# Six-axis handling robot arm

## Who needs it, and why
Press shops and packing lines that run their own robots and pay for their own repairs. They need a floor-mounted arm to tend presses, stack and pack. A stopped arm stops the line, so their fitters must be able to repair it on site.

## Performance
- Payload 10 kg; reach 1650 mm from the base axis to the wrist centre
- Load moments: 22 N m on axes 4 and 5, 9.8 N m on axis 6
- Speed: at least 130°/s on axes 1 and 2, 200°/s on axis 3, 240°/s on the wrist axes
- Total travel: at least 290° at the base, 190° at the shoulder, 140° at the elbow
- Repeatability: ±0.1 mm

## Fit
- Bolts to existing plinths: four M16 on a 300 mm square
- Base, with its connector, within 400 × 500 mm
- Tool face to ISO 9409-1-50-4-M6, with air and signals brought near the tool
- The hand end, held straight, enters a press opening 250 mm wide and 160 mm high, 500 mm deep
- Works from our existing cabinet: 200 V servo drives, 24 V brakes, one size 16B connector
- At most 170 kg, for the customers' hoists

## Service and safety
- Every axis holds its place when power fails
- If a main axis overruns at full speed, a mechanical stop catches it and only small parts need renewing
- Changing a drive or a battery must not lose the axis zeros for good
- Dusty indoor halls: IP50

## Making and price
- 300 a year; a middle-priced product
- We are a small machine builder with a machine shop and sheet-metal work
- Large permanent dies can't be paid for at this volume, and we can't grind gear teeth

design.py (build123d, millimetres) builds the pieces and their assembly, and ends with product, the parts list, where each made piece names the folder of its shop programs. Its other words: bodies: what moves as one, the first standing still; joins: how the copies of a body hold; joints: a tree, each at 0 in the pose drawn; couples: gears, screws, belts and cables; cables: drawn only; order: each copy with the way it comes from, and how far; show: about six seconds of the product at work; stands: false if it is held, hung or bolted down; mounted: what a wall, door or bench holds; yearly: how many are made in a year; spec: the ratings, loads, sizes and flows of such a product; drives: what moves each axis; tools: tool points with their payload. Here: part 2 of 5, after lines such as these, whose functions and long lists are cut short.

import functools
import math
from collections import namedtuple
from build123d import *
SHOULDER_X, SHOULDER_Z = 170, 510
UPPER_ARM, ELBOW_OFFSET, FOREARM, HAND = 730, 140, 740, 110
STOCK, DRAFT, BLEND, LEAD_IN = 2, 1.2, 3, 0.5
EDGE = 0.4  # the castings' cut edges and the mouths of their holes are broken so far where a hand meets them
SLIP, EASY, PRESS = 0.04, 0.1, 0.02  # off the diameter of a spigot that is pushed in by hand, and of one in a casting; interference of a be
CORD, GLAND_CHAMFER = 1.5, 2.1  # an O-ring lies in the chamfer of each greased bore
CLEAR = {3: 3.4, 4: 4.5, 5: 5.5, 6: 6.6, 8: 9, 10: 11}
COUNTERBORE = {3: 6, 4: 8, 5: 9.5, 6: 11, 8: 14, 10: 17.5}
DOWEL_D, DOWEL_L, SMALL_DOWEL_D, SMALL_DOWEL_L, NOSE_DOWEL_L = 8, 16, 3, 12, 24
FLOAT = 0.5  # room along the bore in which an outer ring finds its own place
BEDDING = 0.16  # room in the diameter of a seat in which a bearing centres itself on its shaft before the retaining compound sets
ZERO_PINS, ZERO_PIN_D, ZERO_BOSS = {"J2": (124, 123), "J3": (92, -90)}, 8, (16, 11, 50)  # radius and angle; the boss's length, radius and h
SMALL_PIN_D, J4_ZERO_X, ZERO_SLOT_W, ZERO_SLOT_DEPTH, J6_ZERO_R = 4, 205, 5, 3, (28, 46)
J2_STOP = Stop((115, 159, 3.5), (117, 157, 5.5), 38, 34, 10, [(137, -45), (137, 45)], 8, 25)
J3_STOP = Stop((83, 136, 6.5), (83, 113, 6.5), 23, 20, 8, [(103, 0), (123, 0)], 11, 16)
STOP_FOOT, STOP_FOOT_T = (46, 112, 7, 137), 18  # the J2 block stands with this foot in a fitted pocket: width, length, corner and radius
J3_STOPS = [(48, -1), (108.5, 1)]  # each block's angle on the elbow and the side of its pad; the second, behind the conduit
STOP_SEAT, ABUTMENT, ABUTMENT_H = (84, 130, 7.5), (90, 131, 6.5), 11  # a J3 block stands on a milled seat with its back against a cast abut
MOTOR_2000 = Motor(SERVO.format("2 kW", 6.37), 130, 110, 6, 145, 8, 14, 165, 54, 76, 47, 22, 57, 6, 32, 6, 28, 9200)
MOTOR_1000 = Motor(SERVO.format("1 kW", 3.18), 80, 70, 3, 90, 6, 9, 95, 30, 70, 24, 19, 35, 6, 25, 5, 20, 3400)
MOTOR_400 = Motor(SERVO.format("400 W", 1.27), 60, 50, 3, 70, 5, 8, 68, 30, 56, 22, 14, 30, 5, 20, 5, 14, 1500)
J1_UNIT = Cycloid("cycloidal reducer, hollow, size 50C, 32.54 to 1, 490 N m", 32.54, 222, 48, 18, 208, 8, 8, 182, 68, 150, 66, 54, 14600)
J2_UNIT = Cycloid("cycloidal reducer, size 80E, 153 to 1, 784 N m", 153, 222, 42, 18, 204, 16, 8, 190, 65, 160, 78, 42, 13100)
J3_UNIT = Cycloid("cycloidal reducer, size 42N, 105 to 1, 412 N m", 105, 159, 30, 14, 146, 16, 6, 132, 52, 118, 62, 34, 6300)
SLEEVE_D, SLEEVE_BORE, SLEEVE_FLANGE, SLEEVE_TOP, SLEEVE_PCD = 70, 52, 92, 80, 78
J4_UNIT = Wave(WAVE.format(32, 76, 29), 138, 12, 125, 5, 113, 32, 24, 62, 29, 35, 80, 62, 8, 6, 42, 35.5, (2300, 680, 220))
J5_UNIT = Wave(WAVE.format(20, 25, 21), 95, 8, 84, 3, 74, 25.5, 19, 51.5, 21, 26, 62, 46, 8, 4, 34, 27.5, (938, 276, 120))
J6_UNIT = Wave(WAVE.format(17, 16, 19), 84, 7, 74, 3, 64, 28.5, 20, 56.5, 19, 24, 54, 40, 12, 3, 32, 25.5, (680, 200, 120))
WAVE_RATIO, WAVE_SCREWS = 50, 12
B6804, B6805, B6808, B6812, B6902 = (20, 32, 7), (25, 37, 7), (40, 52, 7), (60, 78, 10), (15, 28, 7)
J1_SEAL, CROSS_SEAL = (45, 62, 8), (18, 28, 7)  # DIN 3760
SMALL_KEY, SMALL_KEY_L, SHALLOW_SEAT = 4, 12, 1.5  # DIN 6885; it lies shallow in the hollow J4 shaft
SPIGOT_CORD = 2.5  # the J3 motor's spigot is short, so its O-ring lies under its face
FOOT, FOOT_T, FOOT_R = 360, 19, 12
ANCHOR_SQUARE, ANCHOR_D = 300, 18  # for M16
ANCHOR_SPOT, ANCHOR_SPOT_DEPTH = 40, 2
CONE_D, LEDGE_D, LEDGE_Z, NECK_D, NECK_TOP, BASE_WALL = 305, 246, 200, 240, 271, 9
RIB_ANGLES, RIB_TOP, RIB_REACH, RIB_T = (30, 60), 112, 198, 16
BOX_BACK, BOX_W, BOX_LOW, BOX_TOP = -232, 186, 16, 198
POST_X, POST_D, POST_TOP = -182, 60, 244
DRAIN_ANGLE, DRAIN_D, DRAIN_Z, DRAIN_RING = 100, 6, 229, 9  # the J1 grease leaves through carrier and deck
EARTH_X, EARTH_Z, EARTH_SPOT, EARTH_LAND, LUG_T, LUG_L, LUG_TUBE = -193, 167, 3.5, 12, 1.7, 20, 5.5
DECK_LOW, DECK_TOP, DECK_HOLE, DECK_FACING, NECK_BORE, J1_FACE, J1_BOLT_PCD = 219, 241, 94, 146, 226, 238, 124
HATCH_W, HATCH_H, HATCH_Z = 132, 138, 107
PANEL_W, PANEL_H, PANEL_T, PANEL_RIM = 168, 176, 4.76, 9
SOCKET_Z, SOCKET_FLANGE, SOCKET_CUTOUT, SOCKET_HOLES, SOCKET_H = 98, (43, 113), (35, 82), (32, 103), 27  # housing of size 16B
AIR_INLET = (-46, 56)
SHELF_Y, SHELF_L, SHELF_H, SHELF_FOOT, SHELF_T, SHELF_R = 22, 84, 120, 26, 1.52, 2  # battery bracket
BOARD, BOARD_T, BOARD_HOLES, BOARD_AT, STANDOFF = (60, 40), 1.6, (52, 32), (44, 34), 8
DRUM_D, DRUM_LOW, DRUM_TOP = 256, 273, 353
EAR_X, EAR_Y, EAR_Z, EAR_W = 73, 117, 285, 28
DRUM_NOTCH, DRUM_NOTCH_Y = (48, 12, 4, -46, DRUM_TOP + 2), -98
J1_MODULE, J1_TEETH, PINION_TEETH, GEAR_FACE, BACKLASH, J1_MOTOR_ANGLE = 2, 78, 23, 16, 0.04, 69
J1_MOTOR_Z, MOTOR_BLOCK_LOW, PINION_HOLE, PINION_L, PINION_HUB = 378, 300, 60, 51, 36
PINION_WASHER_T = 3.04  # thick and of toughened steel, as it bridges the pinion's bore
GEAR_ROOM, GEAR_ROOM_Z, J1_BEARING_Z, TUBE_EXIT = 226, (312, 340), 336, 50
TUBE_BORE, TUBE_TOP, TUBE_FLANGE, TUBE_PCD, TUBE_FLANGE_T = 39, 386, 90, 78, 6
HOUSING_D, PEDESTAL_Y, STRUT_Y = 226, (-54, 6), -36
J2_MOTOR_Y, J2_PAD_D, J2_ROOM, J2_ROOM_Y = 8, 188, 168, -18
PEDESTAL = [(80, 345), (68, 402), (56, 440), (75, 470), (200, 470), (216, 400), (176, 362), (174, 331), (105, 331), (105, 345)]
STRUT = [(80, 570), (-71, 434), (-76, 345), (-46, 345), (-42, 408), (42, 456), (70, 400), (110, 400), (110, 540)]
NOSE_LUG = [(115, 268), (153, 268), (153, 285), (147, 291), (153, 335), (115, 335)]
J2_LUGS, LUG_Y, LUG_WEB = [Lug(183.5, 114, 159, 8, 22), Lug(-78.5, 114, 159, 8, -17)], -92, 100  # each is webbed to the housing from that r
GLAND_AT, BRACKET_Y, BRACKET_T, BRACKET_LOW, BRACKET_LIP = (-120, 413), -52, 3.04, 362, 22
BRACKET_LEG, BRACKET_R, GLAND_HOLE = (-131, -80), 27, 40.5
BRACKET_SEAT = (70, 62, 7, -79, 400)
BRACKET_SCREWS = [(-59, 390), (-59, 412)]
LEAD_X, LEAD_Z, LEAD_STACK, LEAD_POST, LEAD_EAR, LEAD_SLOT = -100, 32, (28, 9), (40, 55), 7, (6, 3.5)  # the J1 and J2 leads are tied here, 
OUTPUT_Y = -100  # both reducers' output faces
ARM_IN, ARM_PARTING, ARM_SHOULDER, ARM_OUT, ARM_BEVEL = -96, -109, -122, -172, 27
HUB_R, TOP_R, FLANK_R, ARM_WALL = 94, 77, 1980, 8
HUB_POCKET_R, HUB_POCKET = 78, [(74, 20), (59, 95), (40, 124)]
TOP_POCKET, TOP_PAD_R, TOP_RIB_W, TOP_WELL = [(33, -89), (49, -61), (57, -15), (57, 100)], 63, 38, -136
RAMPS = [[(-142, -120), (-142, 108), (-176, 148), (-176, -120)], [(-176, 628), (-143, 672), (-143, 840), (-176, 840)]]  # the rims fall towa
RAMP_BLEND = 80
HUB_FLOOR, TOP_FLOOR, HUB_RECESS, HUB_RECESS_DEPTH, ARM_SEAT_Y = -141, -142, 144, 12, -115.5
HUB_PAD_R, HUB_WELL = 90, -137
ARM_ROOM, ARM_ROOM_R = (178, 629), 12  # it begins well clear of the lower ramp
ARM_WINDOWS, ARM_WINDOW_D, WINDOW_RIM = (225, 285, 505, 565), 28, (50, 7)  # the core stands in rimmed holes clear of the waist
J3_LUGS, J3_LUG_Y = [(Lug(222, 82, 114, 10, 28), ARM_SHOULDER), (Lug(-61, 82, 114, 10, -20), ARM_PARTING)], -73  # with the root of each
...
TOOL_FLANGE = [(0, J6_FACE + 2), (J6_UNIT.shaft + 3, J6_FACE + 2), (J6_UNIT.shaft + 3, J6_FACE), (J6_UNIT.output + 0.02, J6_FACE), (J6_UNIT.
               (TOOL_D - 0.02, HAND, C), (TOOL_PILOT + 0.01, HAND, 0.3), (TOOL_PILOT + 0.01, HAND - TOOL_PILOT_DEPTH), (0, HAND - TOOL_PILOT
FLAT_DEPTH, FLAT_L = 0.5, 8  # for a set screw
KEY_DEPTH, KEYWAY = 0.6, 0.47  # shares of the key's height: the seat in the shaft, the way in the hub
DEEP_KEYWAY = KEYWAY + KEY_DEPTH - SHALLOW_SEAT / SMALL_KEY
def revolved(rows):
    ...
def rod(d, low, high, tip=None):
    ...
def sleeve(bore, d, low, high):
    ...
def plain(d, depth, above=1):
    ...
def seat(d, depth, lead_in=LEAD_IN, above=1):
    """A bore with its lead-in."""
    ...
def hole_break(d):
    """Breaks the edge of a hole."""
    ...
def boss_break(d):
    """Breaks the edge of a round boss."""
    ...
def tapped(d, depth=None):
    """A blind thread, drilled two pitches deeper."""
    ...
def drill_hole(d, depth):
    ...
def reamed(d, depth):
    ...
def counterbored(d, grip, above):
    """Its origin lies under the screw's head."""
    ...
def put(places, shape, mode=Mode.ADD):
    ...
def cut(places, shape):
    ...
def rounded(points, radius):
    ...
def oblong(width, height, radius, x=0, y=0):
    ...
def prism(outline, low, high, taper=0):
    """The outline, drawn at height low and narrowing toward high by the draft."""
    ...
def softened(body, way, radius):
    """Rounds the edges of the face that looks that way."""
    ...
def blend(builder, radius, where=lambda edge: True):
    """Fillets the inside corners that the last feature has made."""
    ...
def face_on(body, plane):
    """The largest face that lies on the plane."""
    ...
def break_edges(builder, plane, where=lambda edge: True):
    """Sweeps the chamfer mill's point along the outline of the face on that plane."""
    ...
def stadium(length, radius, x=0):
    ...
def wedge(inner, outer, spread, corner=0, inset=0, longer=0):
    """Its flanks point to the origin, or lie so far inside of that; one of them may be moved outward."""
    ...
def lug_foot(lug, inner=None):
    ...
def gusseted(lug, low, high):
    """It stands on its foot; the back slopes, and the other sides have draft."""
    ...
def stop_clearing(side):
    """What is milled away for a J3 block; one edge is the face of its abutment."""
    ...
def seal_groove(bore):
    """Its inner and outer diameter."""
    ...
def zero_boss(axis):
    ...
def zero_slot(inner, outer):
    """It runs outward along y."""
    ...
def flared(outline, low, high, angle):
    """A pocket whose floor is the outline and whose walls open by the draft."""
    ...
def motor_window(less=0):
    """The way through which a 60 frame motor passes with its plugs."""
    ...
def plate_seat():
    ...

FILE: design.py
# ---- Base
@functools.cache
def base_casting():
    with BuildPart() as base:
        foot = oblong(FOOT, FOOT, FOOT_R)
        add(prism(foot, BOX_LOW, -STOCK, 2))
        add(prism(foot, BOX_LOW, FOOT_T, 30))
        cone = revolved([(0, BOX_LOW), (CONE_D, BOX_LOW), (LEDGE_D + 1, LEDGE_Z), (LEDGE_D, LEDGE_Z), (NECK_D + 3, NECK_TOP + STOCK), (NECK_BORE - 4, NECK_TOP + STOCK),
                         (NECK_BORE - 7, DECK_TOP + STOCK), (0, DECK_TOP + STOCK)])
        box = rounded([(BOX_BACK - 5.5, BOX_W / 2), (BOX_BACK - 5.5, -BOX_W / 2), (-40, -BOX_W / 2), (-40, BOX_W / 2)], 8)
        rib = loft([Pos(0, 0, FOOT_T - 1) * oblong(RIB_REACH - 120, RIB_T, 5, (RIB_REACH + 120) / 2), Pos(0, 0, RIB_TOP) * oblong(22, RIB_T - 4, 4, 131)], ruled=True, mode=Mode.PRIVATE)
        add([cone, softened(prism(box, BOX_LOW, BOX_TOP, 1), (0, 0, 1), 4), *(Rot(0, 0, quarter + angle) * rib for quarter in range(0, 360, 90) for angle in RIB_ANGLES)])
        blend(base, BLEND)
        web = loft([Pos(POST_X, 0, BOX_TOP - 1) * oblong(22, 120, 8), Pos(POST_X, 0, POST_TOP - 2) * oblong(16, 66, 6)], ruled=True, mode=Mode.PRIVATE)
        add([web, Pos(POST_X, 0, BOX_TOP) * rod(POST_D, -1, POST_TOP + STOCK - BOX_TOP, POST_FACE_D)])  # seat for a J1 stop, which the user may add
        blend(base, BLEND)
    return base.part


@functools.cache
def base_room():
    with BuildPart() as room:
        inner = LEDGE_D - 2 * BASE_WALL
        add(revolved([(0, -STOCK), (FOOT_BORE, -STOCK), (FOOT_BORE + 2, BOX_LOW), (CONE_D - 2 * BASE_WALL - 2, FOOT_T + 5), (inner, LEDGE_Z - 6), (inner - 8, DECK_LOW - STOCK, 6),
                      (DECK_HOLE, DECK_LOW - STOCK), (DECK_HOLE, DECK_TOP + STOCK), (0, DECK_TOP + STOCK)]))
        put(back(-60, 0, HATCH_Z), softened(prism(oblong(2 * BOX_INSIDE, BOX_TOP - BOX_LOW - 2 * BASE_WALL, 10), 0, -BOX_BACK - 74), (0, 0, 1), 4))
        put(PANEL_SEAT, prism(oblong(HATCH_W, HATCH_H, 10), -20, 6))
    return room.part


def make_base():
    with BuildPart() as base:
        add(base_casting())
        add(base_room(), mode=Mode.SUBTRACT)
        split(bisect_by=top(0))
        split(bisect_by=front(BOX_BACK))
        split(bisect_by=under(NECK_TOP))
        chamfer(face_on(base, under(0)).outer_wire().edges(), EDGE)
        cut(under(0), hole_break(FOOT_BORE))
        break_edges(base, PANEL_SEAT, lambda edge: edge.center().Z < BOX_LOW + EDGE)
        cut(top(LEDGE_Z), sleeve(NECK_D, LEDGE_D + 20, 0, NECK_TOP))
        cut(top(NECK_TOP), plain(NECK_BORE, NECK_TOP - DECK_TOP))
        cut(top(DECK_TOP), seat(J1_UNIT.output + 0.02, DECK_TOP - J1_FACE))
        cut(under(DECK_LOW), plain(DECK_FACING, 0, STOCK + 1))
        cut(DECK_HOLES, plain(CLEAR[10], DECK_TOP - DECK_LOW))
        cut(on(top(J1_FACE), J1_DOWEL), reamed(DOWEL_D, DOWEL_L / 2))
        cut(ANCHORS, plain(ANCHOR_D, FOOT_T + 1) + plain(ANCHOR_SPOT, ANCHOR_SPOT_DEPTH))
        cut(ANCHORS, hole_break(ANCHOR_SPOT))
        cut(ANCHOR_MOUTHS, hole_break(ANCHOR_D))
        cut(BASE_DOWELS, reamed(DOWEL_D, 10) + hole_break(DOWEL_D))
        cut(top(POST_TOP, POST_X), plain(POST_D + 2, 0, STOCK + 1))
        cut(top(POST_TOP, POST_X), boss_break(POST_FACE_D))
        cut(top(POST_TOP, POST_X), tapped(12) + hole_break(12))
        cut(POST_DOWEL_HOLES, reamed(DOWEL_D, DOWEL_L / 2) + hole_break(DOWEL_D))
        cut(top(NECK_TOP), prism(zero_slot(NECK_BORE / 2 - 4, NECK_D / 2 + 4), -ZERO_SLOT_DEPTH, 1))
        cut(on(top(J1_FACE), DRAIN_POINT), plain(DRAIN_D, J1_FACE - DRAIN_Z))
        cut([J1_DRAIN], revolved([(0, -DRAIN_L - 2.7), (9, -DRAIN_L), (9, -12), (10, -12), (10, 1), (0, 1)]))
        cut(PANEL_HOLES, plain(5, 15))
        cut(top(EARTH_Z, EARTH_X, EARTH_HOLE.origin.Y - 15), prism(oblong(EARTH_LAND + 19.05, 30, 19.05 / 2), -EARTH_LAND / 2, BOX_TOP - EARTH_Z))
        cut(EARTH_HOLE, plain(6, 10))
    return base.part


# ---- Turret
def roofed(low, high, half):
    """What lies between two faces that both have draft from y = 0."""
    fall = half * SLOPE
    return front(0).location * prism(rounded([(0, low), (half, low + fall), (half, high - fall), (0, high), (-half, high - fall), (-half, low + fall)], 0), -400, 400)


@functools.cache
def turret_casting():
    housing, (side_in, side_out) = near(0, SHOULDER_X, SHOULDER_Z), PEDESTAL_Y
    with BuildPart() as turret:
        add(softened(rod(DRUM_D, DRUM_LOW - 6, DRUM_TOP + 1.5), (0, 0, 1), 7))
        add(roofed(DRUM_LOW - 10, DRUM_TOP + 1, DRUM_D), mode=Mode.INTERSECT)
        with BuildPart():  # a band between the lifting ears
            add(revolved([(0, DRUM_LOW - 6), (DRUM_D + 6, DRUM_LOW - 6), (DRUM_D + 6, EAR_Z + 3), (DRUM_D - 4, EAR_Z + 8), (0, EAR_Z + 8)]))
            Box(2 * EAR_X, 400, 800, mode=Mode.INTERSECT)
        put([Pos(0, 0, -6) * pad for pad in EAR_PADS], prism(oblong(EAR_W + 2, EAR_W + 8, 4), 80 - EAR_Y, 0, 2))
        put(near(0), prism(rounded(NOSE_LUG, 0), 0, 22, 2) + prism(rounded(NOSE_LUG, 0), 0, -22, 2))
        add(roofed(DRUM_LOW - 4.5, 700, DRUM_D), mode=Mode.INTERSECT)
        block = oblong(MOTOR_2000.frame + 8, J1_MOTOR_Z + 5 - MOTOR_BLOCK_LOW, 6, J1_MOTOR_AT[0], (J1_MOTOR_Z + 5 + MOTOR_BLOCK_LOW) / 2)
        put(near(0), prism(block, 0, 32, DRAFT) + prism(block, 0, -BLOCK_FACE, DRAFT))
        blend(turret, BLEND)
        put(top(0), revolved([(0, 345), (84, 345), (84, 360), (54, 368), (0, 368)]))
        put(near(0), softened(prism(rounded(PEDESTAL, 4), 0, -side_in, DRAFT), (0, 0, 1), 2) + prism(rounded(PEDESTAL, 4), 0, -side_out, DRAFT))
        put(housing, revolved([(0, -J2_MOTOR_Y - STOCK), (HOUSING_D - 4, -J2_MOTOR_Y - STOCK), (HOUSING_D, 0), (HOUSING_D - 3, STOCK - J2_SEAT), (0, STOCK - J2_SEAT)]))
        put(near(0), softened(prism(rounded(STRUT, 12), -STRUT_Y, -side_in + 0.5, 3), (0, 0, 1), 3))
        blend(turret, BLEND, lambda edge: edge.center().X < 0)
        for lug in J2_LUGS:
            web = Face(lug_foot(lug, LUG_WEB).outer_wire().offset_2d(-side_in * SLOPE + LEAD_IN))
            put(housing, prism(web, 0, 1 - side_in, DRAFT) + gusseted(lug, -side_in, -LUG_Y))
        put(housing, zero_boss("J2"))
        cut(near(0), flared(oblong(*DRUM_NOTCH), -DRUM_NOTCH_Y, DRUM_D / 2 + 2, 3))
        cut(housing, rod(J2_ROOM, -J2_ROOM_Y, -J2_SEAT + 3, J2_ROOM + 4))
    return turret.part


@functools.cache
def turret_room():
    low, high = GEAR_ROOM_Z
    with BuildPart() as room:
        add(revolved([(0, DRUM_LOW - 5), (NECK_BORE - 6, DRUM_LOW - 5), (NECK_BORE - 6, J1_SEAT - STOCK), (J1_UNIT.body - 6, J1_SEAT - STOCK), (J1_UNIT.body - 6, low), (GEAR_ROOM, low, 4),
                      (GEAR_ROOM, high, 4), (TUBE_EXIT - 6, high), (TUBE_EXIT - 6, J1_MOTOR_Z + 6), (0, J1_MOTOR_Z + 6)]))
        put(top(0, *J1_MOTOR_AT), revolved([(0, low + 1), (104, low + 1, 4), (104, J1_MOTOR_Z - 18, 4), (0, J1_MOTOR_Z - 18)]))
    return room.part


def make_turret():
    housing, motor = near(J2_SEAT, SHOULDER_X, SHOULDER_Z), far(J2_MOTOR_Y, SHOULDER_X, SHOULDER_Z)
    with BuildPart() as turret:
        add(turret_casting())
        add(turret_room(), mode=Mode.SUBTRACT)
        split(bisect_by=top(DRUM_LOW))
        break_edges(turret, under(DRUM_LOW))
        cut(under(DRUM_LOW), plain(NECK_BORE, J1_SEAT - DRUM_LOW))
        cut(under(J1_SEAT), seat(J1_UNIT.body + 0.02, GEAR_ROOM_Z[0] + 1 - J1_SEAT, GLAND_CHAMFER))
        cut(under(GEAR_ROOM_Z[1]), seat(B6812[1] + SLIP, J1_SHOULDER - GEAR_ROOM_Z[1]))
        cut(under(J1_SHOULDER), seat(J1_SEAL[1], J1_SEAL[2] + 2, 1))
        cut(top(J1_MOTOR_Z), plain(TUBE_EXIT, 30, 10))
        cut(J1_CASE_HOLES, tapped(8, 15))
        cut(top(J1_MOTOR_Z, *J1_MOTOR_AT), prism(oblong(200, 200, 0, 0, 100 - MOTOR_2000.frame / 2 - 1), 0, 8))
        break_edges(turret, top(J1_MOTOR_Z), lambda edge: edge.center().Y > BLOCK_FACE - EDGE)
        cut(top(J1_MOTOR_Z, *J1_MOTOR_AT), seat(MOTOR_2000.spigot + 0.02, MOTOR_2000.spigot_h + 0.5, GLAND_CHAMFER))
        cut(top(J1_MOTOR_Z, *J1_MOTOR_AT), plain(PINION_HOLE, 22))
        cut(J1_MOTOR_HOLES, tapped(8))
        cut(housing, plain(HOUSING_D, 0, STOCK + 1))
        cut(housing, seat(J2_UNIT.body + 0.02, J2_UNIT.case_l - J2_UNIT.seat + 1, GLAND_CHAMFER))
        cut(J2_CASE_HOLES, tapped(8, 15))
        cut(motor, plain(J2_PAD_D, 0, STOCK + 1))
        cut(motor, seat(MOTOR_2000.spigot + 0.02, MOTOR_2000.spigot_h + 0.5, GLAND_CHAMFER))
        cut(motor, plain(J2_UNIT.bore + 6, 30))
        cut(J2_MOTOR_HOLES, tapped(8))
        cut(J2_GREASE, plain(10, 30) + hole_break(10))
        cut(J1_GREASE, plain(10, 14))
        cut(near(BRACKET_Y), prism(oblong(*BRACKET_SEAT), 0, 3))
        cut(BRACKET_HOLES, plain(6, 20))
        cut(EAR_HOLES, tapped(8, 14) + hole_break(8))
        cut([TURRET_ZERO], prism(zero_slot(NECK_BORE / 2 - 4, DRUM_D / 2 + 7), -ZERO_SLOT_DEPTH, 1))
        cut(J2_ZERO, plain(ZERO_PIN_D, ZERO_BOSS[2] + 1))
        cut(J2_ZERO + J2_ZERO_EXIT, hole_break(ZERO_PIN_D))
    return turret.part


# ---- Upper arm
def arm_outline(inset):
    """Both hubs and the hollow flanks that touch them."""
    r1, r2 = FLANK_R + HUB_R, FLANK_R + TOP_R
    z = (r1**2 - r2**2 + UPPER_ARM**2) / (2 * UPPER_ARM)
    centre, hub, tip = Vector(math.sqrt(r1**2 - z**2), z), Vector(0, 0), Vector(0, UPPER_ARM)
    low, high = centre.normalized() * (HUB_R - inset), tip + (centre - tip).normalized() * (TOP_R - inset)
    waist, flip = centre - Vector(FLANK_R + inset, 0), lambda point: Vector(-point.X, point.Y)
    with BuildSketch() as shape:
        with BuildLine():
            ThreePointArc(flip(low), hub - Vector(0, HUB_R - inset), low)
            ThreePointArc(low, waist, high)
            ThreePointArc(high, tip + Vector(0, TOP_R - inset), flip(high))
            ThreePointArc(flip(high), flip(waist), flip(low))
        make_face()
    return shape.sketch.face()


def arm_body(levels):
    with BuildPart() as body:
        loft([near(y) * arm_outline(inset) for y, inset in levels], ruled=True)
    return body.part


def ramp(points):
    """The cut that lowers the rims toward a hub; it leaves no corner at its foot."""
    with BuildSketch() as shape:
        Polygon(*points, align=None)
        fillet(shape.vertices().sort_by_distance(points[1])[0], RAMP_BLEND)
    return prism(shape.sketch.face(), -120, 120)


@functools.cache
def upper_arm_casting():
    with BuildPart() as arm:
        add(arm_body([(ARM_IN, 0.4), (ARM_PARTING, 0), (ARM_SHOULDER, 0.4), (ARM_OUT, ARM_BEVEL)]))
        fillet([edge for edge in arm.edges() if abs(edge.bounding_box().max.Y - ARM_OUT) < 0.1], 6)
        with BuildSketch(mode=Mode.PRIVATE) as pocket:
            with BuildLine():
                edge = Polyline(*mirrored(HUB_POCKET))
                ThreePointArc(edge @ 1, (0, -HUB_POCKET_R), edge @ 0)
            make_face()
            fillet(pocket.vertices().filter_by(lambda corner: corner.Y > 50), 14)
        with BuildPart(mode=Mode.SUBTRACT):  # each hub stands as a round pad in its pocket, the upper one on a rib
            put(near(0), flared(pocket.sketch.face(), -HUB_WELL, 2 - ARM_OUT, 2))
            cut(near(0), softened(rod(2 * HUB_PAD_R + 2, -HUB_WELL - 1, -HUB_FLOOR, 2 * HUB_PAD_R), (0, 0, 1), 1.5))
        with BuildPart(mode=Mode.SUBTRACT):
            put(near(0, 0, UPPER_ARM), flared(rounded(mirrored(TOP_POCKET), 8), -TOP_WELL, 2 - ARM_OUT, 2))
            cut(near(0, 0, UPPER_ARM), rod(2 * TOP_PAD_R + 2, -TOP_WELL - 1, -TOP_FLOOR, 2 * TOP_PAD_R))
            cut(near(0, 0, UPPER_ARM), prism(oblong(TOP_RIB_W + 2, 4 * TOP_R, 0), -TOP_WELL - 1, -TOP_FLOOR, 6))
            cut(near(0, 0, UPPER_ARM), prism(oblong(4 * TOP_R, 2 * TOP_R, 0, 0, TOP_R), 0, -TOP_FLOOR))
        for points in RAMPS:
            cut(front(0), ramp(points))
        for lug, root in J3_LUGS:
            foot = Face(lug_foot(lug).outer_wire().offset_2d((ARM_IN - ARM_PARTING) * SLOPE + LEAD_IN))
            put(near(0, 0, UPPER_ARM), prism(foot, -ARM_PARTING, -ARM_IN - 1, DRAFT) + gusseted(lug, -ARM_IN, -J3_LUG_Y))
            if root != ARM_PARTING:
                put(near(0, 0, UPPER_ARM), prism(foot, -ARM_PARTING, -root, DRAFT))
    return arm.part


@functools.cache
def upper_arm_room():
    low, high = ARM_ROOM
    with BuildPart() as room:
        slant = ARM_WALL * 1.15
        add(arm_body([(ARM_IN - ARM_WALL, ARM_WALL), (ARM_SHOULDER + 2, ARM_WALL), (ARM_OUT + ARM_WALL, slant + ARM_BEVEL * (1 - ARM_WALL / (ARM_SHOULDER - ARM_OUT)))]))
        put(top(0), prism(oblong(400, 400, 0), low, high), Mode.INTERSECT)
        fillet(room.edges().group_by(Axis.Z)[0] + room.edges().group_by(Axis.Z)[-1], ARM_ROOM_R)
        cut(CLAMP_HOLES, rod(18, -CLAMP_THREAD - 7, 0, 24))
        rim_d, rim_h = WINDOW_RIM
        cut(ARM_WINDOW_MOUTHS, rod(rim_d - rim_h, -ARM_WALL - rim_h, 0, rim_d + rim_h))
        put(ARM_WINDOW_MOUTHS, rod(ARM_WINDOW_D, -ARM_WALL - rim_h - 1, 0))
    return room.part

def make_upper_arm():
    with BuildPart() as arm:
        add(upper_arm_casting())
        add(upper_arm_room(), mode=Mode.SUBTRACT)
        cut(far(ARM_IN), seat(J2_UNIT.output + 0.02, ARM_IN - OUTPUT_Y))
        cut(far(ARM_IN, 0, UPPER_ARM), seat(J3_UNIT.output + 0.02, ARM_IN - OUTPUT_Y))
        cut(near(HUB_FLOOR), seat(HUB_RECESS, HUB_RECESS_DEPTH, EDGE))
        cut(J2_HUB_HOLES + J3_HUB_HOLES, counterbored(8, OUTPUT_Y - ARM_SEAT_Y, ARM_SEAT_Y - TOP_FLOOR + 1))
        cut(J2_HUB_MOUTHS + J3_HUB_MOUTHS, hole_break(COUNTERBORE[8]))
        cut(ARM_WINDOW_MOUTHS, hole_break(ARM_WINDOW_D))
        cut(ARM_DOWELS, reamed(DOWEL_D, DOWEL_L / 2))
        cut(on(near(CLAMP_SEAT), [(0, z) for z in CLAMP_Z]), prism(oblong(120, CLAMP_W + 3, 0), 0, 3))
        cut(CLAMP_HOLES, tapped(5, CLAMP_THREAD))
        cut(ARM_TOOLING, seat(TOOLING_D, ARM_WALL + 1, EDGE))
        cut(J2_STOP_SEAT, prism(oblong(*STOP_FOOT), -STOP_FOOT_T, 1))
        cut(J2_STOP_HOLES, tapped(J2_STOP.screw, J2_STOP.thread))
        cut(HUB_OUTLETS, seat(10, 12, EDGE) + plain(9, OUTPUT_Y - TOP_FLOOR + 1))
        cut(ARM_ZEROS, reamed(ZERO_PIN_D, 10) + hole_break(ZERO_PIN_D))
    return arm.part


# ---- Elbow housing
def elbow_section(half, inset, low):
    side = [(half - inset, low + 1), (half - inset, ELBOW_TOP - inset)]
    with BuildSketch() as shape:
        Polygon((0, low - 0.5), *side, (0, ELBOW_TOP + 1.3 - inset), *((-y, z) for y, z in side[::-1]), align=None)
        fillet(shape.vertices().filter_by(lambda corner: abs(corner.X) > 1), 12 - inset)
    return shape.sketch.face()


def elbow_body(inset, low, start, end, edge=0):
    """Wide round J3 and narrow above; the slope between them is turned about J3."""
    foot, knee = ELBOW_SLOPE
    narrow, wide = (prism(elbow_section(half, inset, low), start, end) for half in (ELBOW_NARROW, ELBOW_HALF))
    slope = [(2 * foot - knee, 2 * ELBOW_HALF - ELBOW_NARROW - inset), (2 * knee - foot, 2 * ELBOW_NARROW - ELBOW_HALF - inset)]
    with BuildPart() as body:
        put(front(0), softened(wide, (0, 0, 1), edge) if edge else wide)
        put(near(0), revolved([(0, slope[0][1]), *((2 * r, y) for r, y in slope), *((2 * r, -y) for r, y in slope[::-1]), (0, -slope[0][1])]), Mode.INTERSECT)
        put(front(0), softened(narrow, (0, 0, 1), edge) if edge else narrow)
    return body.part


@functools.cache
def elbow_casting():
    pad = STOCK - J3_SEAT
    with BuildPart() as elbow:
        add(elbow_body(0, ELBOW_LOW, ELBOW_BACK - 6, ELBOW_FRONT + 2, 8))
        plan = [(ELBOW_BACK - 4, 0), (ELBOW_BACK - 2, -80), (ELBOW_FRONT - 0.3, -80), (ELBOW_FRONT + 1.5, 0), (ELBOW_FRONT - 0.3, 80), (ELBOW_BACK - 2, 80)]
        add(prism(rounded(plan, 0), 0, 300), mode=Mode.INTERSECT)
        with BuildSketch(mode=Mode.PRIVATE) as web:
            with BuildLine():
                chin_angle = math.degrees(math.atan2(CHIN[1], CHIN[0]) - math.acos(BARREL_R / math.hypot(*CHIN)))
                edge = Polyline(polar(BARREL_R, chin_angle), CHIN, (CHIN[0] - 4, 100), (-20, 100), polar(BARREL_R, 140))
                ThreePointArc(edge @ 1, (0, -BARREL_R), edge @ 0)
            make_face()
            fillet(web.vertices().filter_by(lambda corner: corner.X > 120), 10)
        put(near(0), softened(prism(web.sketch.face(), 0, ELBOW_HALF + 0.5, DRAFT), (0, 0, 1), 2) + prism(web.sketch.face(), 0, STOCK - J3_MOTOR_Y, DRAFT))
        put(near(0), rod(2 * BARREL_R - 5, 60, pad, 2 * BARREL_R - 5.6))
        put(near(0), rod(2 * J3_PAD_R - 4 * STOCK, -J3_MOTOR_Y - STOCK, STOCK - J3_MOTOR_Y, 2 * J3_PAD_R))  # the motor's pad has a bevelled edge
        put(front(0, 0, ELBOW_OFFSET), revolved([(0, 100), (2 * ELBOW_NARROW, 100), (J4_RING_D, ELBOW_FRONT + 4), (J4_RING_D, J4_BOSS_END + 1.5), (0, J4_BOSS_END + 6)]))
        x, z, width, height = MARK_PAD
        put(near(0, x, z), softened(prism(oblong(width + 3, height + 3, width / 2), 0, -MARK_Y, DRAFT), (0, 0, 1), 1))
        put(near(0, *ROUND_BOSS), rod(24, 60, -ROUND_BOSS_Y, 21))
        put(near(0, *SPARE_BOSS), rod(24, ELBOW_HALF - 1, ELBOW_HALF + 1.5, 21))
        cut(near(0), flared(rounded(CHIN_POCKET, 6), -CHIN_FLOOR, pad + 1, 10))
        for plane, (_, side) in zip(J3_STOP_SEATS, J3_STOPS):
            put(plane, prism(wedge(*STOP_SEAT, BLEND), -8, STOCK, 5))
            put([plane.location * Rot(0, 0, -side * (J3_STOP.block[2] + ABUTMENT[2]))], prism(wedge(*ABUTMENT, BLEND, longer=2 * side * STOCK), -8, ABUTMENT_H, 3))
        put(near(0), zero_boss("J3"))
        put(ENTRY_SEAT, rod(ENTRY_D + 3, -16, STOCK, ENTRY_D))
        blend(elbow, BLEND)
        put(TOP_BOSS_HOLES, revolved([(0, -28), (TOP_BOSS_D, -28), (TOP_BOSS_D, 1.5), (0, 3)]))
        cut(near(0), rod(J3_ROOM - 4, -J3_ROOM_Y, pad + 1, J3_ROOM))
    return elbow.part


@functools.cache
def elbow_room():
    with BuildPart() as room:
        add(elbow_body(ELBOW_WALL, ELBOW_LOW + 12, BULKHEAD[1], ELBOW_FRONT - ELBOW_WALL))
        cut(TOP_BOSS_HOLES, rod(TOP_BOSS_D, -32, 0))
        cut(near(0), prism(oblong(*STOP_BOSS), -STOP_BOSS_Y, ELBOW_HALF))
        cut(front(BULKHEAD[1], 0, ELBOW_OFFSET), rod(GUARD_BOSS[0], -1, GUARD_BOSS[1], GUARD_BOSS[0] - 2))
        put(front(0, 0, ELBOW_OFFSET), rod(J4_CORE_D, 100, J4_BOSS_END + 6))
        put(back(BULKHEAD[0], 0, BELT_ROOM_Z), prism(oblong(BELT_ROOM[0] - 2 * STOCK, BELT_ROOM[1] - 2 * STOCK, 8), STOCK, BULKHEAD[0] - ELBOW_BACK + 5))
        put(MOTOR_SEATS["J4"], prism(motor_window(STOCK), -14, 3))
        put(WINDOW_SEAT, prism(oblong(*CABLE_WINDOW, 4), -14, 3))
    return room.part


def make_elbow_housing():
    with BuildPart() as elbow:
        add(elbow_casting())
        add(elbow_room(), mode=Mode.SUBTRACT)
        cut(near(J3_SEAT), plain(J3_FACING, 0, STOCK + 1))
        for plane, (_, side) in zip(J3_STOP_SEATS, J3_STOPS):
            cut(plane, prism(stop_clearing(side), 0, ABUTMENT_H + 1))
        cut(ENTRY_SEAT, plain(ENTRY_D + 2, 0, STOCK + 1))
        cut(near(J3_SEAT), seat(J3_UNIT.body + 0.02, J3_UNIT.case_l - J3_UNIT.seat + 2, GLAND_CHAMFER))
        cut(near(J3_SEAT), plain(CARRIER_ROOM, CARRIER_ROOM_Y - J3_SEAT))
        cut(J3_CASE_HOLES, tapped(6))
        cut(J3_TOOLING, plain(5, J3_MOTOR_Y - J3_SEAT))
        cut(J3_TOOLING_EXITS, hole_break(5))
        cut(J3_STOP_HOLES, tapped(J3_STOP.screw, J3_STOP.thread))
        cut(J3_ZERO, plain(ZERO_PIN_D, ZERO_BOSS[2] + 1))
        cut(J3_ZERO_EXIT, hole_break(ZERO_PIN_D))
        cut(BOSS_HOLE, tapped(5))
        cut(ENTRY_SEAT, boss_break(ENTRY_FACE_D))
        cut(ENTRY_SEAT, seat(ENTRY_BORE, 24, 1))
        cut(on(ENTRY_SEAT, ENTRY_POINTS), tapped(4, 8))
        cut(far(J3_MOTOR_Y), plain(2 * J3_PAD_R + 2, 0, STOCK + 1))
        cut(far(J3_MOTOR_Y), seat(MOTOR_1000.spigot + 0.02, MOTOR_1000.spigot_h + 0.8 * SPIGOT_CORD, 0.3))
        cut(far(J3_MOTOR_Y), plain(J3_UNIT.bore + 4, 25))
        cut(J3_MOTOR_HOLES, tapped(6))
        cut(J3_GREASE, seat(10, 25, EDGE))
        cut(GLAND_HOLES, revolved([(0, -9), (16, -9), (16, 0), (24, 0), (24, 3), (0, 3)]))
        cut(KEY_HOLE, seat(10, ELBOW_HALF - BELT_ROOM[0] / 2 + 1, EDGE))
        split(bisect_by=back(J4_BOSS_END))
        cut(front(J4_BOSS_END, 0, ELBOW_OFFSET), boss_break(J4_RING_D))
        cut(front(J4_BOSS_END, 0, ELBOW_OFFSET), seat(J4_UNIT.body + 0.02, J4_BORE_DEPTH))
        cut(J4_RING_HOLES, tapped(J4_UNIT.screw, J4_THREAD))
        cut(RING_DOWEL_HOLE, reamed(SMALL_DOWEL_D, SMALL_DOWEL_L / 2))
        cut(SERVICE_HOLES, revolved([(0, -9), (12, -9), (12, 0), (20, 0), (20, 4), (0, 4)]))
        cut(back(ELBOW_BACK), prism(oblong(160, 210, 0, 0, 1 - ELBOW_LOW - 104), 0, 6))
        break_edges(elbow, LID_SEAT_PLANE)
        cut(back(BULKHEAD[0], 0, BELT_ROOM_Z), prism(oblong(*BELT_ROOM, 8), 0, 40))
        cut(MOTOR_SEATS["J4"], prism(motor_window(), -13, 40))
        cut(PLATE_HOLES["J4"], plain(5, 13))
        cut(back(BULKHEAD[0], 0, ELBOW_OFFSET), seat(B6805[1] + BEDDING, B6805[2] + FLOAT))
        cut(back(BULKHEAD[0], 0, ELBOW_OFFSET), plain(GUARD_D + GLUE, BULKHEAD[1] - BULKHEAD[0] + GUARD_BOSS[1] + 1))
        cut(on(WINDOW_SEAT, WRIST_PLUG_POINTS), plain(3, 13))
        cut(on(LID_SEAT_PLANE, corners_of(*LID_SCREWS)), tapped(4))
        cut(TOP_BOSS_HOLES, plain(TOP_BOSS_D + 2, 0, 4))
        cut(TOP_BOSS_HOLES, boss_break(TOP_BOSS_D))
        cut(TOP_BOSS_HOLES, tapped(8, 16) + hole_break(8))
    return elbow.part


def rear_cover_casting():
    return softened(prism(oblong(*LID, 14), -STOCK, LID_H, 3), (0, 0, 1), 10)


def rear_cover_room():
    with BuildPart() as room:
        add(softened(prism(oblong(LID[0] - 2 * LID_WALL, LID[1] - 2 * LID_WALL, 10), -STOCK, LID_H - LID_WALL, 3), (0, 0, 1), 6))
        cut(on(top(0), corners_of(*LID_SCREWS)), rod(12, -STOCK, LID_H, 15))
    return room.part


def make_rear_cover():
    with BuildPart() as cover:
        add(rear_cover_casting())
        add(rear_cover_room(), mode=Mode.SUBTRACT)
        split(bisect_by=top(0))
        cut(on(top(LID_SEAT), corners_of(*LID_SCREWS)), counterbored(4, LID_SEAT, LID_H))
    return cover.part


# ---- Forearm
def lip_outline(stock=0):
    return stadium(FORK_L, LIP_R + stock)


@functools.cache
def forearm_casting():
    fork_start = FOREARM - FORK_L - FORK_R
    with BuildPart() as forearm:
        for seat_plane in COVER_SEATS:
            put(seat_plane, prism(stadium(FORK_L, FORK_R + FORK_HALF * SLOPE), -FORK_HALF, LIP_STOCK, DRAFT))
            put(seat_plane, prism(lip_outline(LIP_STOCK + 0.1), 0, LIP_H, COVER_DRAFT))
        with BuildSketch(Plane.XZ):
            with BuildLine():
                Polyline((fork_start + 24, 54), (fork_start + 24, 0), (COLLAR[0] - 6, 0), (COLLAR[0] - 1.5, COLLAR_D / 2), (COLLAR[1] - 3, COLLAR_D / 2), (COLLAR[1] - 1, COLLAR_D / 2 - 2),
                         (COLLAR[1] - 0.4, TUBE_D / 2 + 1.5), (COLLAR[1] + 9, TUBE_D / 2 + 1.5), (COLLAR[1] + 11, TUBE_D / 2), (fork_start - 8, TUBE_D / 2))
                TangentArc((fork_start - 8, TUBE_D / 2), (fork_start + 24, 54), tangent=(1, 0))
            make_face()
        revolve(axis=Axis.X)
        deep = FOREARM + RECESS_R - DEEP_X
        for seat_plane in COVER_SEATS:  # the belts run just outside these recesses, under the covers
            cut(seat_plane, prism(stadium(FORK_L, RECESS_R), LIP_H, RECESS_Y - FORK_HALF, 2))
            with BuildSketch(mode=Mode.PRIVATE) as well:
                add(stadium(FORK_L, RECESS_R - 1.5))
                with Locations((FORK_L / 2 + RECESS_R - deep / 2, 0)):
                    Rectangle(deep, 2 * RECESS_R, mode=Mode.INTERSECT)
                fillet(well.vertices().group_by(Axis.X)[0], 14)
            cut(seat_plane, prism(well.sketch.face(), RECESS_Y - FORK_HALF + 1, CHEEK_LAND + STOCK - FORK_HALF, 2))
    return forearm.part


@functools.cache
def forearm_room():
    with BuildPart() as room:
        put(near(0, FORK_X), prism(stadium(FORK_L, FORK_R - ROOT_WALL + 1), -ROOT_HALF, ROOT_HALF))
        split(bisect_by=back(SLOT_X - ROOT_WALL))
        fillet(room.edges().filter_by(lambda edge: abs(edge.center().Y) > ROOT_HALF - 1 and edge.center().X < SLOT_X - ROOT_WALL - 1), 4)
        put(front(0), rod(TUBE_D - 2 * TUBE_WALL, COLLAR[0] - 6, FOREARM - FORK_L))
        for axis in ("J5", "J6"):
            put(MOTOR_SEATS[axis], prism(motor_window(STOCK), ROOT_HALF - MOTOR_LAND - 5, RECESS_Y - MOTOR_LAND))
    return room.part


def fork_slot():
    return prism(oblong(300, 2 * SLOT_HALF, SLOT_R, SLOT_X + 150), -100, 100)


def make_forearm():
    with BuildPart() as forearm:
        add(forearm_casting())
        add(forearm_room(), mode=Mode.SUBTRACT)
        add(fork_slot(), mode=Mode.SUBTRACT)
        split(bisect_by=front(COLLAR[0]))
        cut(back(COLLAR[0]), boss_break(COLLAR_D))
        for seat_plane in COVER_SEATS:
            cut(seat_plane, prism(stadium(FORK_L, FORK_R + 1), 0, LIP_H + 1) - prism(lip_outline(), 0, LIP_H + 1, COVER_DRAFT))
        cut(J4_ZERO, plain(SMALL_PIN_D, (COLLAR_D - HUB_D) / 2 + 1))
        cut([COLLAR_PORT_HOLE], drill_hole(*COLLAR_PORT[2:]))
        cut(back(COLLAR[0]), seat(HUB_D, HUB_END - COLLAR[0]))
        cut(COLLAR_HOLES, revolved([(0, -20), (CLEAR[6], -20), (CLEAR[6], (CLEAR[6] - COLLAR_SINK) / 2), (COLLAR_SINK + 3, 1.5), (0, 1.5)]))
        for cheek, holes in zip(CHEEKS, CHEEK_HOLES):
            cut(cheek, plain(J5_UNIT.flange + 3, 0, STOCK + 1))
            cut(cheek, seat(J5_UNIT.body + 0.02, 10))
            cut(holes, plain(3, 10))
        cut(on(CHEEKS[1], CAP_DOWEL), plain(SMALL_DOWEL_D, 10))
        for axis in ("J5", "J6"):
            cut(MOTOR_SEATS[axis], prism(plate_seat(), 0, STOCK + 1))
            cut(MOTOR_SEATS[axis], prism(motor_window(), ROOT_HALF - MOTOR_LAND - 1, 1))
            cut(PLATE_HOLES[axis], plain(5, 10))
        cut(LIP_HOLES, plain(4, 9))
    return forearm.part


# ---- Wrist
@functools.cache
def wrist_casting():
    half = WRIST_HALF + STOCK
    with BuildPart() as wrist:
        put(front(0), revolved([(0, 0), (2 * WRIST_R - 8, 0), (NOSE_D, 40), (NOSE_D, J6_SEAT + 1.5), (0, J6_SEAT + 5)]))
        Box(300, 2 * half, 300, mode=Mode.INTERSECT)
        put(far(0), revolved([(0, -half), (2 * WRIST_R - 2, -half, 4), (2 * WRIST_R, 0), (2 * WRIST_R - 2, half, 4), (0, half)]))
        blend(wrist, 2 * BLEND, lambda edge: edge.bounding_box().size.Y > 10)
        put(near(-half), rod(PILOT_BOSS[0] + 5, 0, PILOT_BOSS[1], PILOT_BOSS[0] + 4))
    return wrist.part


@functools.cache
def wrist_room():
    with BuildPart() as room:
        put(front(0), revolved([(0, 0), (GEAR_BORE, 0), (GEAR_BORE, J6_SEAT - J6_UNIT.depth + 1), (J6_UNIT.body - 6, J6_SEAT - J6_UNIT.depth + 1), (J6_UNIT.body - 6, J6_SEAT + 5), (0, J6_SEAT + 5)]))
        put(far(0), rod(CROSS_BORE - 5, CROSS_FLOOR + STOCK, WRIST_HALF + STOCK))
    return room.part


def make_wrist_body():
    with BuildPart() as wrist:
        add(wrist_casting())
        add(wrist_room(), mode=Mode.SUBTRACT)
        Box(2 * J6_SEAT, 2 * WRIST_HALF, 200, mode=Mode.INTERSECT)
        put(near(-WRIST_HALF), rod(PILOT_BOSS[0], 0, PILOT_BOSS[1]))
        cut(far(WRIST_HALF), seat(CROSS_BORE, WRIST_HALF - CROSS_FLOOR, GLAND_CHAMFER))
        cut(on(far(WRIST_HALF), CARTRIDGE_POINTS), tapped(3))
        cut(on(far(WRIST_HALF), CARTRIDGE_DOWEL), reamed(SMALL_DOWEL_D, SMALL_DOWEL_L / 2))
        cut(near(-WRIST_HALF - PILOT_BOSS[1]), seat(J5_UNIT.output + 0.02, WRIST_PILOT, 0.3))
        cut(near(-WRIST_HALF - PILOT_BOSS[1]), plain(J5_UNIT.shaft + 3, WRIST_PILOT + 2))
        for bore in FACE_SEALS:
            cut(J5_FACE, sleeve(*seal_groove(bore), -SEAL_GROOVE[1], 1))
        cut(WRIST_GREASE, plain(10, WRIST_R - CROSS_BORE / 2 + 1))
        cut(WRIST_HOLES, plain(CLEAR[4], 11))
        cut(front(J6_SEAT), seat(J6_UNIT.body + 0.02, J6_UNIT.depth + 0.5, GLAND_CHAMFER))
        cut(on(front(J6_SEAT), NOSE_POINTS), tapped(3))
        cut(on(front(J6_SEAT), [NOSE_DOWEL]), reamed(SMALL_DOWEL_D, NOSE_DOWEL_DEPTH))
    return wrist.part


# ---- Gears and pulleys
def half_tooth(teeth, module, radius):
    """Half the angle that a 20 degree involute tooth takes at that radius."""
    pitch, involute = teeth * module / 2, lambda angle: math.tan(angle) - angle
    base = pitch * math.cos(math.radians(20))
    return (math.pi * module - 2 * BACKLASH) / (4 * pitch) + involute(math.radians(20)) - involute(math.acos(min(base / radius, 1)))


def tooth_gap(teeth, module):
    root, tip = module * (teeth / 2 - 1.25), module * (teeth / 2 + 1.2)
    start = max(root, teeth * module / 2 * math.cos(math.radians(20)))
    flank = [polar(radius, math.degrees(math.pi / teeth - half_tooth(teeth, module, radius))) for radius in (start + (tip - start) * k / 5 for k in range(6))]
    foot = polar(root, math.degrees(math.atan2(flank[0][1], flank[0][0])))
    with BuildSketch() as gap:
        with BuildLine():
            Spline(*flank)
            if start > root:
                Line(foot, flank[0])
            mirror(about=Plane.XZ)
            Line(foot, (foot[0], -foot[1]))
            Line(flank[-1], (flank[-1][0], -flank[-1][1]))
        make_face()
    return gap.sketch.face()


def around(count, start=0):
    return [Rot(0, 0, start + 360 * k / count) for k in range(count)]


def keyway(bore, key, low, high, share=KEYWAY):
    return prism(oblong(bore / 2 + share * key, key, 0, (bore / 2 + share * key) / 2), low, high)


def make_centre_gear():
    with BuildPart() as gear:
        add(revolved(CENTRE_GEAR))
        cut(around(J1_TEETH, 180 / J1_TEETH), prism(tooth_gap(J1_TEETH, J1_MODULE), -1, GEAR_FACE + 1))
        cut(on(top(GEAR_FACE - 7), circle_of(6, SLEEVE_PCD)), counterbored(6, GEAR_FACE - 7, 7))
    return gear.part


def make_pinion():
    with BuildPart() as pinion:
        add(revolved(PINION))
        cut(around(PINION_TEETH, 180 / PINION_TEETH), prism(tooth_gap(PINION_TEETH, J1_MODULE), PINION_L - GEAR_FACE - 3, PINION_L + 1))
        add(keyway(MOTOR_2000.shaft, MOTOR_2000.key, -1, PINION_L + 1), mode=Mode.SUBTRACT)
    return pinion.part


def grooves(d, teeth, start):
    cut(around(teeth), prism(stadium(4, GROOVE_W / 2, d / 2 - GROOVE_DEPTH + GROOVE_W / 2 + 2), start, start + TEETH_W + 1))


def make_small_pulley():
    with BuildPart() as pulley:
        add(revolved(SMALL_PULLEY))
        grooves(SMALL_D, SMALL_TEETH, TEETH_START)
        add(keyway(MOTOR_400.shaft, MOTOR_400.key, 0, PULLEY_END + 1), mode=Mode.SUBTRACT)
    return pulley.part


def make_pulley_washer():
    with BuildPart() as washer:
        add(sleeve(CLEAR[5], WASHER_D, 0, WASHER_T))
    return washer.part


def make_pinion_washer():
    with BuildPart() as washer:
        add(sleeve(CLEAR[6], END_WASHER_D, 0, PINION_WASHER_T))
    return washer.part


def radial(radius, z, angle=0):
    return Rot(0, 0, angle) * front(radius, 0, z).location


def flat(d, z, angle=0):
    cut([radial(d / 2 - FLAT_DEPTH, z, angle)], prism(oblong(d, FLAT_L, 0), 0, 2))


def make_j4_pulley():
    with BuildPart() as pulley:
        add(revolved(J4_PULLEY))
        grooves(LARGE_D, LARGE_TEETH, TEETH_START)
        add(keyway(B6805[0], SMALL_KEY, -1, PULLEY_END, DEEP_KEYWAY), mode=Mode.SUBTRACT)
        cut([radial(J4_PULLEY_HUB / 2, SET_SCREW_Z, 180)], plain(5, 8))
    return pulley.part

def make_j5_pulley():
    with BuildPart() as pulley:
        add(revolved(J5_PULLEY))
        grooves(LARGE_D, LARGE_TEETH, J5_TEETH_Z)
        cut(on(top(FLANGE_T), circle_of(6, J5_UNIT.end_pcd)), plain(CLEAR[3], FLANGE_T + 1))
    return pulley.part


def make_motor_plate():
    with BuildPart() as plate:
        with BuildSketch():
            RectangleRounded(*PLATE, 8)
            Circle(MOTOR_400.spigot / 2 + 0.15, mode=Mode.SUBTRACT)
            with Locations(*corners_of(*PLATE_SLOTS)):
                SlotCenterToCenter(PLATE_TRAVEL, CLEAR[5], rotation=90, mode=Mode.SUBTRACT)
        extrude(amount=PLATE_T)
        cut(on(top(PLATE_T), circle_of(4, MOTOR_400.pcd, 45)), plain(5, PLATE_T + 1))
    return plate.part


# ---- Turned pieces
def make_cable_tube():
    with BuildPart() as tube:
        add(revolved(CABLE_TUBE))
        cut(on(top(0), circle_of(4, TUBE_PCD, 45)), plain(CLEAR[5], TUBE_FLANGE_T + 1))
    return tube.part


def make_j4_ring():
    with BuildPart() as ring:
        add(revolved(J4_RING))
        cut(on(top(RING_L), J4_RING_POINTS), plain(CLEAR[J4_UNIT.screw], RING_L + 1))
        cut(on(top(RING_L), RING_DOWEL), plain(SMALL_DOWEL_D, RING_L + 1))
        cut(POINTER_SEAT, prism(oblong(100, 40, 0), 0, 3))
        cut(on(POINTER_SEAT, POINTER_SCREW_POINTS), plain(3, 12))
        cut(on(POINTER_SEAT, POINTER_DOWEL_POINTS), reamed(SMALL_DOWEL_D, SMALL_DOWEL_L / 2))
    return ring.part


def make_j4_hub():
    with BuildPart() as hub:
        add(revolved(J4_HUB))
        cut(on(top(HUB_GRIP), circle_of(J4_UNIT.out_count, J4_UNIT.out_pcd)), counterbored(J4_UNIT.out_screw, HUB_GRIP, HUB_T))
        cut(on(top(HUB_T), HUB_POINTS), plain(6, HUB_T + 3))
        cut(STAY_HOLES, tapped(4, STAY_THREAD))
    return hub.part


def small_key_outline():
    return stadium(SMALL_KEY_L - SMALL_KEY, SMALL_KEY / 2)


J4_KEY_SEAT = radial(PULLEY_SEAT / 2 - SHALLOW_SEAT, J4_KEY_Z, 180) * Rot(0, 0, 90)
MITRE_KEY_SEAT = radial(MITRE_BORE / 2 - KEY_DEPTH * SMALL_KEY, MITRE_KEY_Z) * Rot(0, 0, 90)


def make_j4_shaft():
    with BuildPart() as shaft:
        add(revolved(J4_SHAFT))
        cut(on(top(FLANGE_T), circle_of(6, J4_UNIT.end_pcd)), plain(CLEAR[3], FLANGE_T + 1))
        flat(PULLEY_SEAT, J4_KEY_Z)
        cut([J4_KEY_SEAT], prism(small_key_outline(), 0, SMALL_KEY))
    return shaft.part


def make_guide_tube():
    with BuildPart() as tube:
        add(sleeve(GUIDE_BORE, GUIDE_D, GUIDE_END, GUIDE_START))
    return tube.part


def make_guide_bush():
    with BuildPart() as bush:
        add(revolved(GUIDE_BUSH))
    return bush.part


def make_shaft_guard():
    with BuildPart() as tube:
        add(sleeve(GUARD_D - 2 * GUIDE_WALL, GUARD_D, GUARD_START, GUARD_END))
    return tube.part


def make_bevel_cartridge():
    with BuildPart() as cartridge:
        add(revolved(BEVEL_CARTRIDGE))
        cut(on(top(WRIST_HALF + 2.5), CARTRIDGE_POINTS), counterbored(3, 2.5, 4))
        cut(on(top(CARTRIDGE_FACE), J5_ZERO), plain(SMALL_PIN_D, CARTRIDGE_FACE - WRIST_HALF + 1))
        cut(on(top(CARTRIDGE_FACE), CARTRIDGE_DOWEL), plain(SMALL_DOWEL_D, CARTRIDGE_FACE - WRIST_HALF + 1))
    return cartridge.part


def make_support_cap():
    with BuildPart() as cap:
        add(revolved(SUPPORT_CAP))
        cut(on(top(J5_SEAT), circle_of(WAVE_SCREWS, J5_UNIT.pcd)), plain(CLEAR[3], J5_UNIT.flange_t + 1))
        cut(on(top(J5_SEAT), J5_ZERO), plain(SMALL_PIN_D, J5_SEAT - SUPPORT_Y + 2))
        cut(on(top(J5_SEAT), CAP_DOWEL), plain(SMALL_DOWEL_D, J5_UNIT.flange_t + 1))
    return cap.part


def key_seat(motor, shaft_end):
    """The floor of the keyway, in the middle of its length."""
    return radial(motor.shaft / 2 - KEY_DEPTH * motor.key, shaft_end - 2 - motor.key_l / 2) * Rot(0, 0, 90)


def key_outline(motor):
    return stadium(motor.key_l - motor.key, motor.key / 2)


def make_cross_shaft():
    with BuildPart() as shaft:
        add(revolved(CROSS_SHAFT))
        cut([MITRE_KEY_SEAT], prism(small_key_outline(), 0, SMALL_KEY))
        cut(under(SHAFT_TIP), tapped(5, 9))
        cut([key_seat(MOTOR_400, CROSS_END)], prism(key_outline(MOTOR_400), 0, MOTOR_400.key))
        cut(top(CROSS_END), tapped(5, 11))
    return shaft.part


def make_bevel_stub():
    with BuildPart() as stub:
        add(revolved(BEVEL_STUB))
        cut([MITRE_KEY_SEAT], prism(small_key_outline(), 0, SMALL_KEY))
        cut(under(SHAFT_TIP), tapped(5, 9))
        cut(on(top(J6_INPUT), circle_of(6, J6_UNIT.end_pcd)), plain(CLEAR[3], FLANGE_T + 1))
    return stub.part


def make_nose_cap():
    with BuildPart() as cap:
        add(revolved(NOSE_CAP))
        cut(on(top(CAP_SEAT), NOSE_POINTS), counterbored(3, CAP_SEAT - CAP_START, 14))
        cut(on(top(CAP_END), [NOSE_DOWEL]), plain(SMALL_DOWEL_D, CAP_END - CAP_START + 1))
        cut(top(CAP_END), prism(zero_slot(*J6_ZERO_R), -ZERO_SLOT_DEPTH, 1))
    return cap.part


def make_tool_flange():
    with BuildPart() as flange:
        add(revolved(TOOL_FLANGE))
        cut(on(top(TOOL_SEAT), TOOL_MOUNT_POINTS), counterbored(3, TOOL_SEAT - J6_FACE, 8))
        cut(on(top(HAND), TOOL_POINTS), tapped(6, TOOL_THREAD))
        cut(on(top(HAND), TOOL_DOWEL_POINT), reamed(TOOL_DOWEL, 7))
        cut(top(HAND), prism(zero_slot(TOOL_D / 2, TOOL_D / 2 + 6), -TOOL_RIM - ZERO_SLOT_DEPTH, 1))
    return flange.part


# ---- Covers, brackets and fittings
def cover_body(inset):
    return softened(prism(stadium(FORK_L, FORK_R - inset), 0, COVER_H - inset, COVER_DRAFT), (0, 0, 1), COVER_EDGE - inset)


def make_wrist_cover():
    with BuildPart() as cover:
        add(cover_body(0))
        add(cover_body(COVER_T), mode=Mode.SUBTRACT)
        split(bisect_by=top(COVER_GAP))
        cut(COVER_HOLES, plain(CLEAR[5], COVER_T + 1))
    return cover.part


def make_rear_gasket():
    with BuildPart() as gasket:
        with BuildSketch():
            RectangleRounded(*LID, 14)
            RectangleRounded(BELT_ROOM[0] + 2, BELT_ROOM[1], 8, mode=Mode.SUBTRACT)
            with Locations(*corners_of(*LID_SCREWS)):
                Circle(CLEAR[4] / 2, mode=Mode.SUBTRACT)
        extrude(amount=GASKET_T)
    return gasket.part


def make_connector_plate():
    with BuildPart() as plate:
        with BuildSketch():
            RectangleRounded(PANEL_W, PANEL_H, 6)
            with Locations((0, SOCKET_Z - HATCH_Z)):
                RectangleRounded(*SOCKET_CUTOUT, 2, mode=Mode.SUBTRACT)
            with Locations(*PANEL_POINTS):
                Circle(CLEAR[5] / 2, mode=Mode.SUBTRACT)
            with Locations((-AIR_INLET[0], AIR_INLET[1] - HATCH_Z)):
                Circle(6.25, mode=Mode.SUBTRACT)
        extrude(amount=PANEL_T)
        cut(on(top(PANEL_T), SOCKET_POINTS + SHELF_POINTS), plain(4, PANEL_T + 1))
    return plate.part


def angle_section(leg, foot, thickness, radius):
    """A bent strip: its outside corner at the origin, the leg along x and the foot along y."""
    with BuildSketch() as shape:
        Polygon((0, 0), (leg, 0), (leg, thickness), (thickness, thickness), (thickness, foot), (0, foot), align=None)
        fillet(shape.vertices().sort_by_distance((0, 0))[0], radius + thickness)
        fillet(shape.vertices().sort_by_distance((thickness, thickness))[0], radius)
    return shape.sketch.face()


def make_battery_bracket():
    with BuildPart() as bracket:
        add(prism(angle_section(SHELF_L, SHELF_FOOT, SHELF_T, SHELF_R), -SHELF_H / 2, SHELF_H / 2))
        cut(on(front(SHELF_T), [(-x - SHELF_Y, z) for x, z in SHELF_POINTS]), plain(CLEAR[4], SHELF_T + 1))
        cut(on(near(0), BOARD_POINTS), plain(CLEAR[3], SHELF_T + 1))
        cut(on(near(0), TIE_SLOTS), prism(oblong(*TIE_SLOT, 0), -SHELF_T - 1, 1))
        cut(on(near(0), HARNESS_SLOTS), prism(oblong(*TIE_SLOT[::-1], 0), -SHELF_T - 1, 1))
    return bracket.part


def make_junction_board():
    with BuildPart() as board:
        with BuildSketch():
            Rectangle(*BOARD)
            with Locations(*corners_of(*BOARD_HOLES)):
                Circle(1.6, mode=Mode.SUBTRACT)
        extrude(amount=BOARD_T)
    return board.part


def conduit_bracket_outline():
    (x, z), (left, right), low = GLAND_AT, BRACKET_LEG, BRACKET_LOW + 2 * BRACKET_T
    (tab_x, tab_low), (_, tab_high) = BRACKET_SCREWS
    with BuildSketch() as shape:
        with BuildLine():
            edge = Polyline((x, z + BRACKET_R), (right + 4, z + BRACKET_R), (right + 4, tab_high + 10), (tab_x + 9, tab_high + 10), (tab_x + 9, tab_low - 10), (right, tab_low - 10), (right, low), (left, low),
                            (left, z - math.sqrt(BRACKET_R**2 - (x - left) ** 2)))
            ThreePointArc(edge @ 1, (x - BRACKET_R, z), edge @ 0)
        make_face()
    return shape.sketch.face()


def make_conduit_bracket():
    left, right = BRACKET_LEG
    with BuildPart() as bracket:
        add(prism(conduit_bracket_outline(), 0, BRACKET_T))
        put(front(left, BRACKET_LOW), prism(angle_section(3 * BRACKET_T, BRACKET_LIP, BRACKET_T, BRACKET_T), 0, right - left))
        cut(top(BRACKET_T, *GLAND_AT), plain(GLAND_HOLE, BRACKET_T + 1))
        cut(on(top(BRACKET_T), BRACKET_SCREWS), plain(CLEAR[6], BRACKET_T + 1))
    return bracket.part


def lead_foot_outline():
    """It lies under two screws of the J1 motor and goes round the stator between them."""
    (x, y), edge, root = LEAD_SCREWS[0], -MOTOR_2000.frame / 2 - 1, LEAD_X + 2 * BRACKET_T
    with BuildSketch() as shape:
        with BuildLine():
            outer = Polyline((root, 0), (root, LEAD_POST[0] / 2), (root + 6, LEAD_POST[0] / 2), (edge - 14, y + LEAD_EAR), (x, y + LEAD_EAR))
            ear = ThreePointArc(outer @ 1, (x + LEAD_EAR, y), (x, y - LEAD_EAR))
            Polyline(ear @ 1, (edge, y - LEAD_EAR), (edge, 0))
            mirror(about=Plane.XZ)
        make_face()
        with Locations(*LEAD_SCREWS):
            Circle(CLEAR[8] / 2, mode=Mode.SUBTRACT)
    return shape.sketch.face()


def make_lead_bracket():
    width, height = LEAD_POST
    with BuildPart() as bracket:
        extrude(lead_foot_outline(), amount=BRACKET_T, dir=(0, 0, 1))
        put(near(0, LEAD_X), prism(angle_section(3 * BRACKET_T, height, BRACKET_T, BRACKET_T), -width / 2, width / 2))
        cut(on(front(LEAD_X), LEAD_SLOTS), prism(oblong(*LEAD_SLOT, 0), -1, BRACKET_T + 1))
    return bracket.part


def stay_foot_outline():
    (reach, width), root = STAY_FOOT, 2 * BRACKET_T - STAY_DROP
    half = [(root, STAY_LEG[0] / 2), (root + 3, STAY_LEG[0] / 2), (-7, width / 2), (7, width / 2), (reach, width / 5)]
    with BuildSketch() as shape:
        add(rounded([*half, *((x, -y) for x, y in half[::-1])], 0))
        Circle(BUSH_D / 2 + 0.5, mode=Mode.SUBTRACT)
        with Locations(*STAY_POINTS):
            Circle(CLEAR[4] / 2, mode=Mode.SUBTRACT)
    return shape.sketch.face()


def make_lead_stay():
    width, length = STAY_LEG
    with BuildPart() as stay:
        extrude(stay_foot_outline(), amount=BRACKET_T, dir=(0, 0, 1))
        put(near(0, -STAY_DROP), prism(angle_section(2.5 * BRACKET_T, length, BRACKET_T, BRACKET_T), -width / 2, width / 2))
        cut(on(front(-STAY_DROP), STAY_SLOTS), prism(oblong(*LEAD_SLOT[::-1], 0), -1, BRACKET_T + 1))
    return stay.part


def arch(radius):
    """Over the conduit, with legs that spread by the draft."""
    x, z = polar(radius, DRAFT)
    foot = x + (z + CONDUIT_LIFT) * SLOPE
    with BuildSketch() as shape:
        with BuildLine():
            edge = Polyline((-x, z + CONDUIT_LIFT), (-foot, 0), (foot, 0), (x, z + CONDUIT_LIFT))
            ThreePointArc(edge @ 1, (0, CONDUIT_LIFT + radius), edge @ 0)
        make_face()
    return shape.sketch.face()
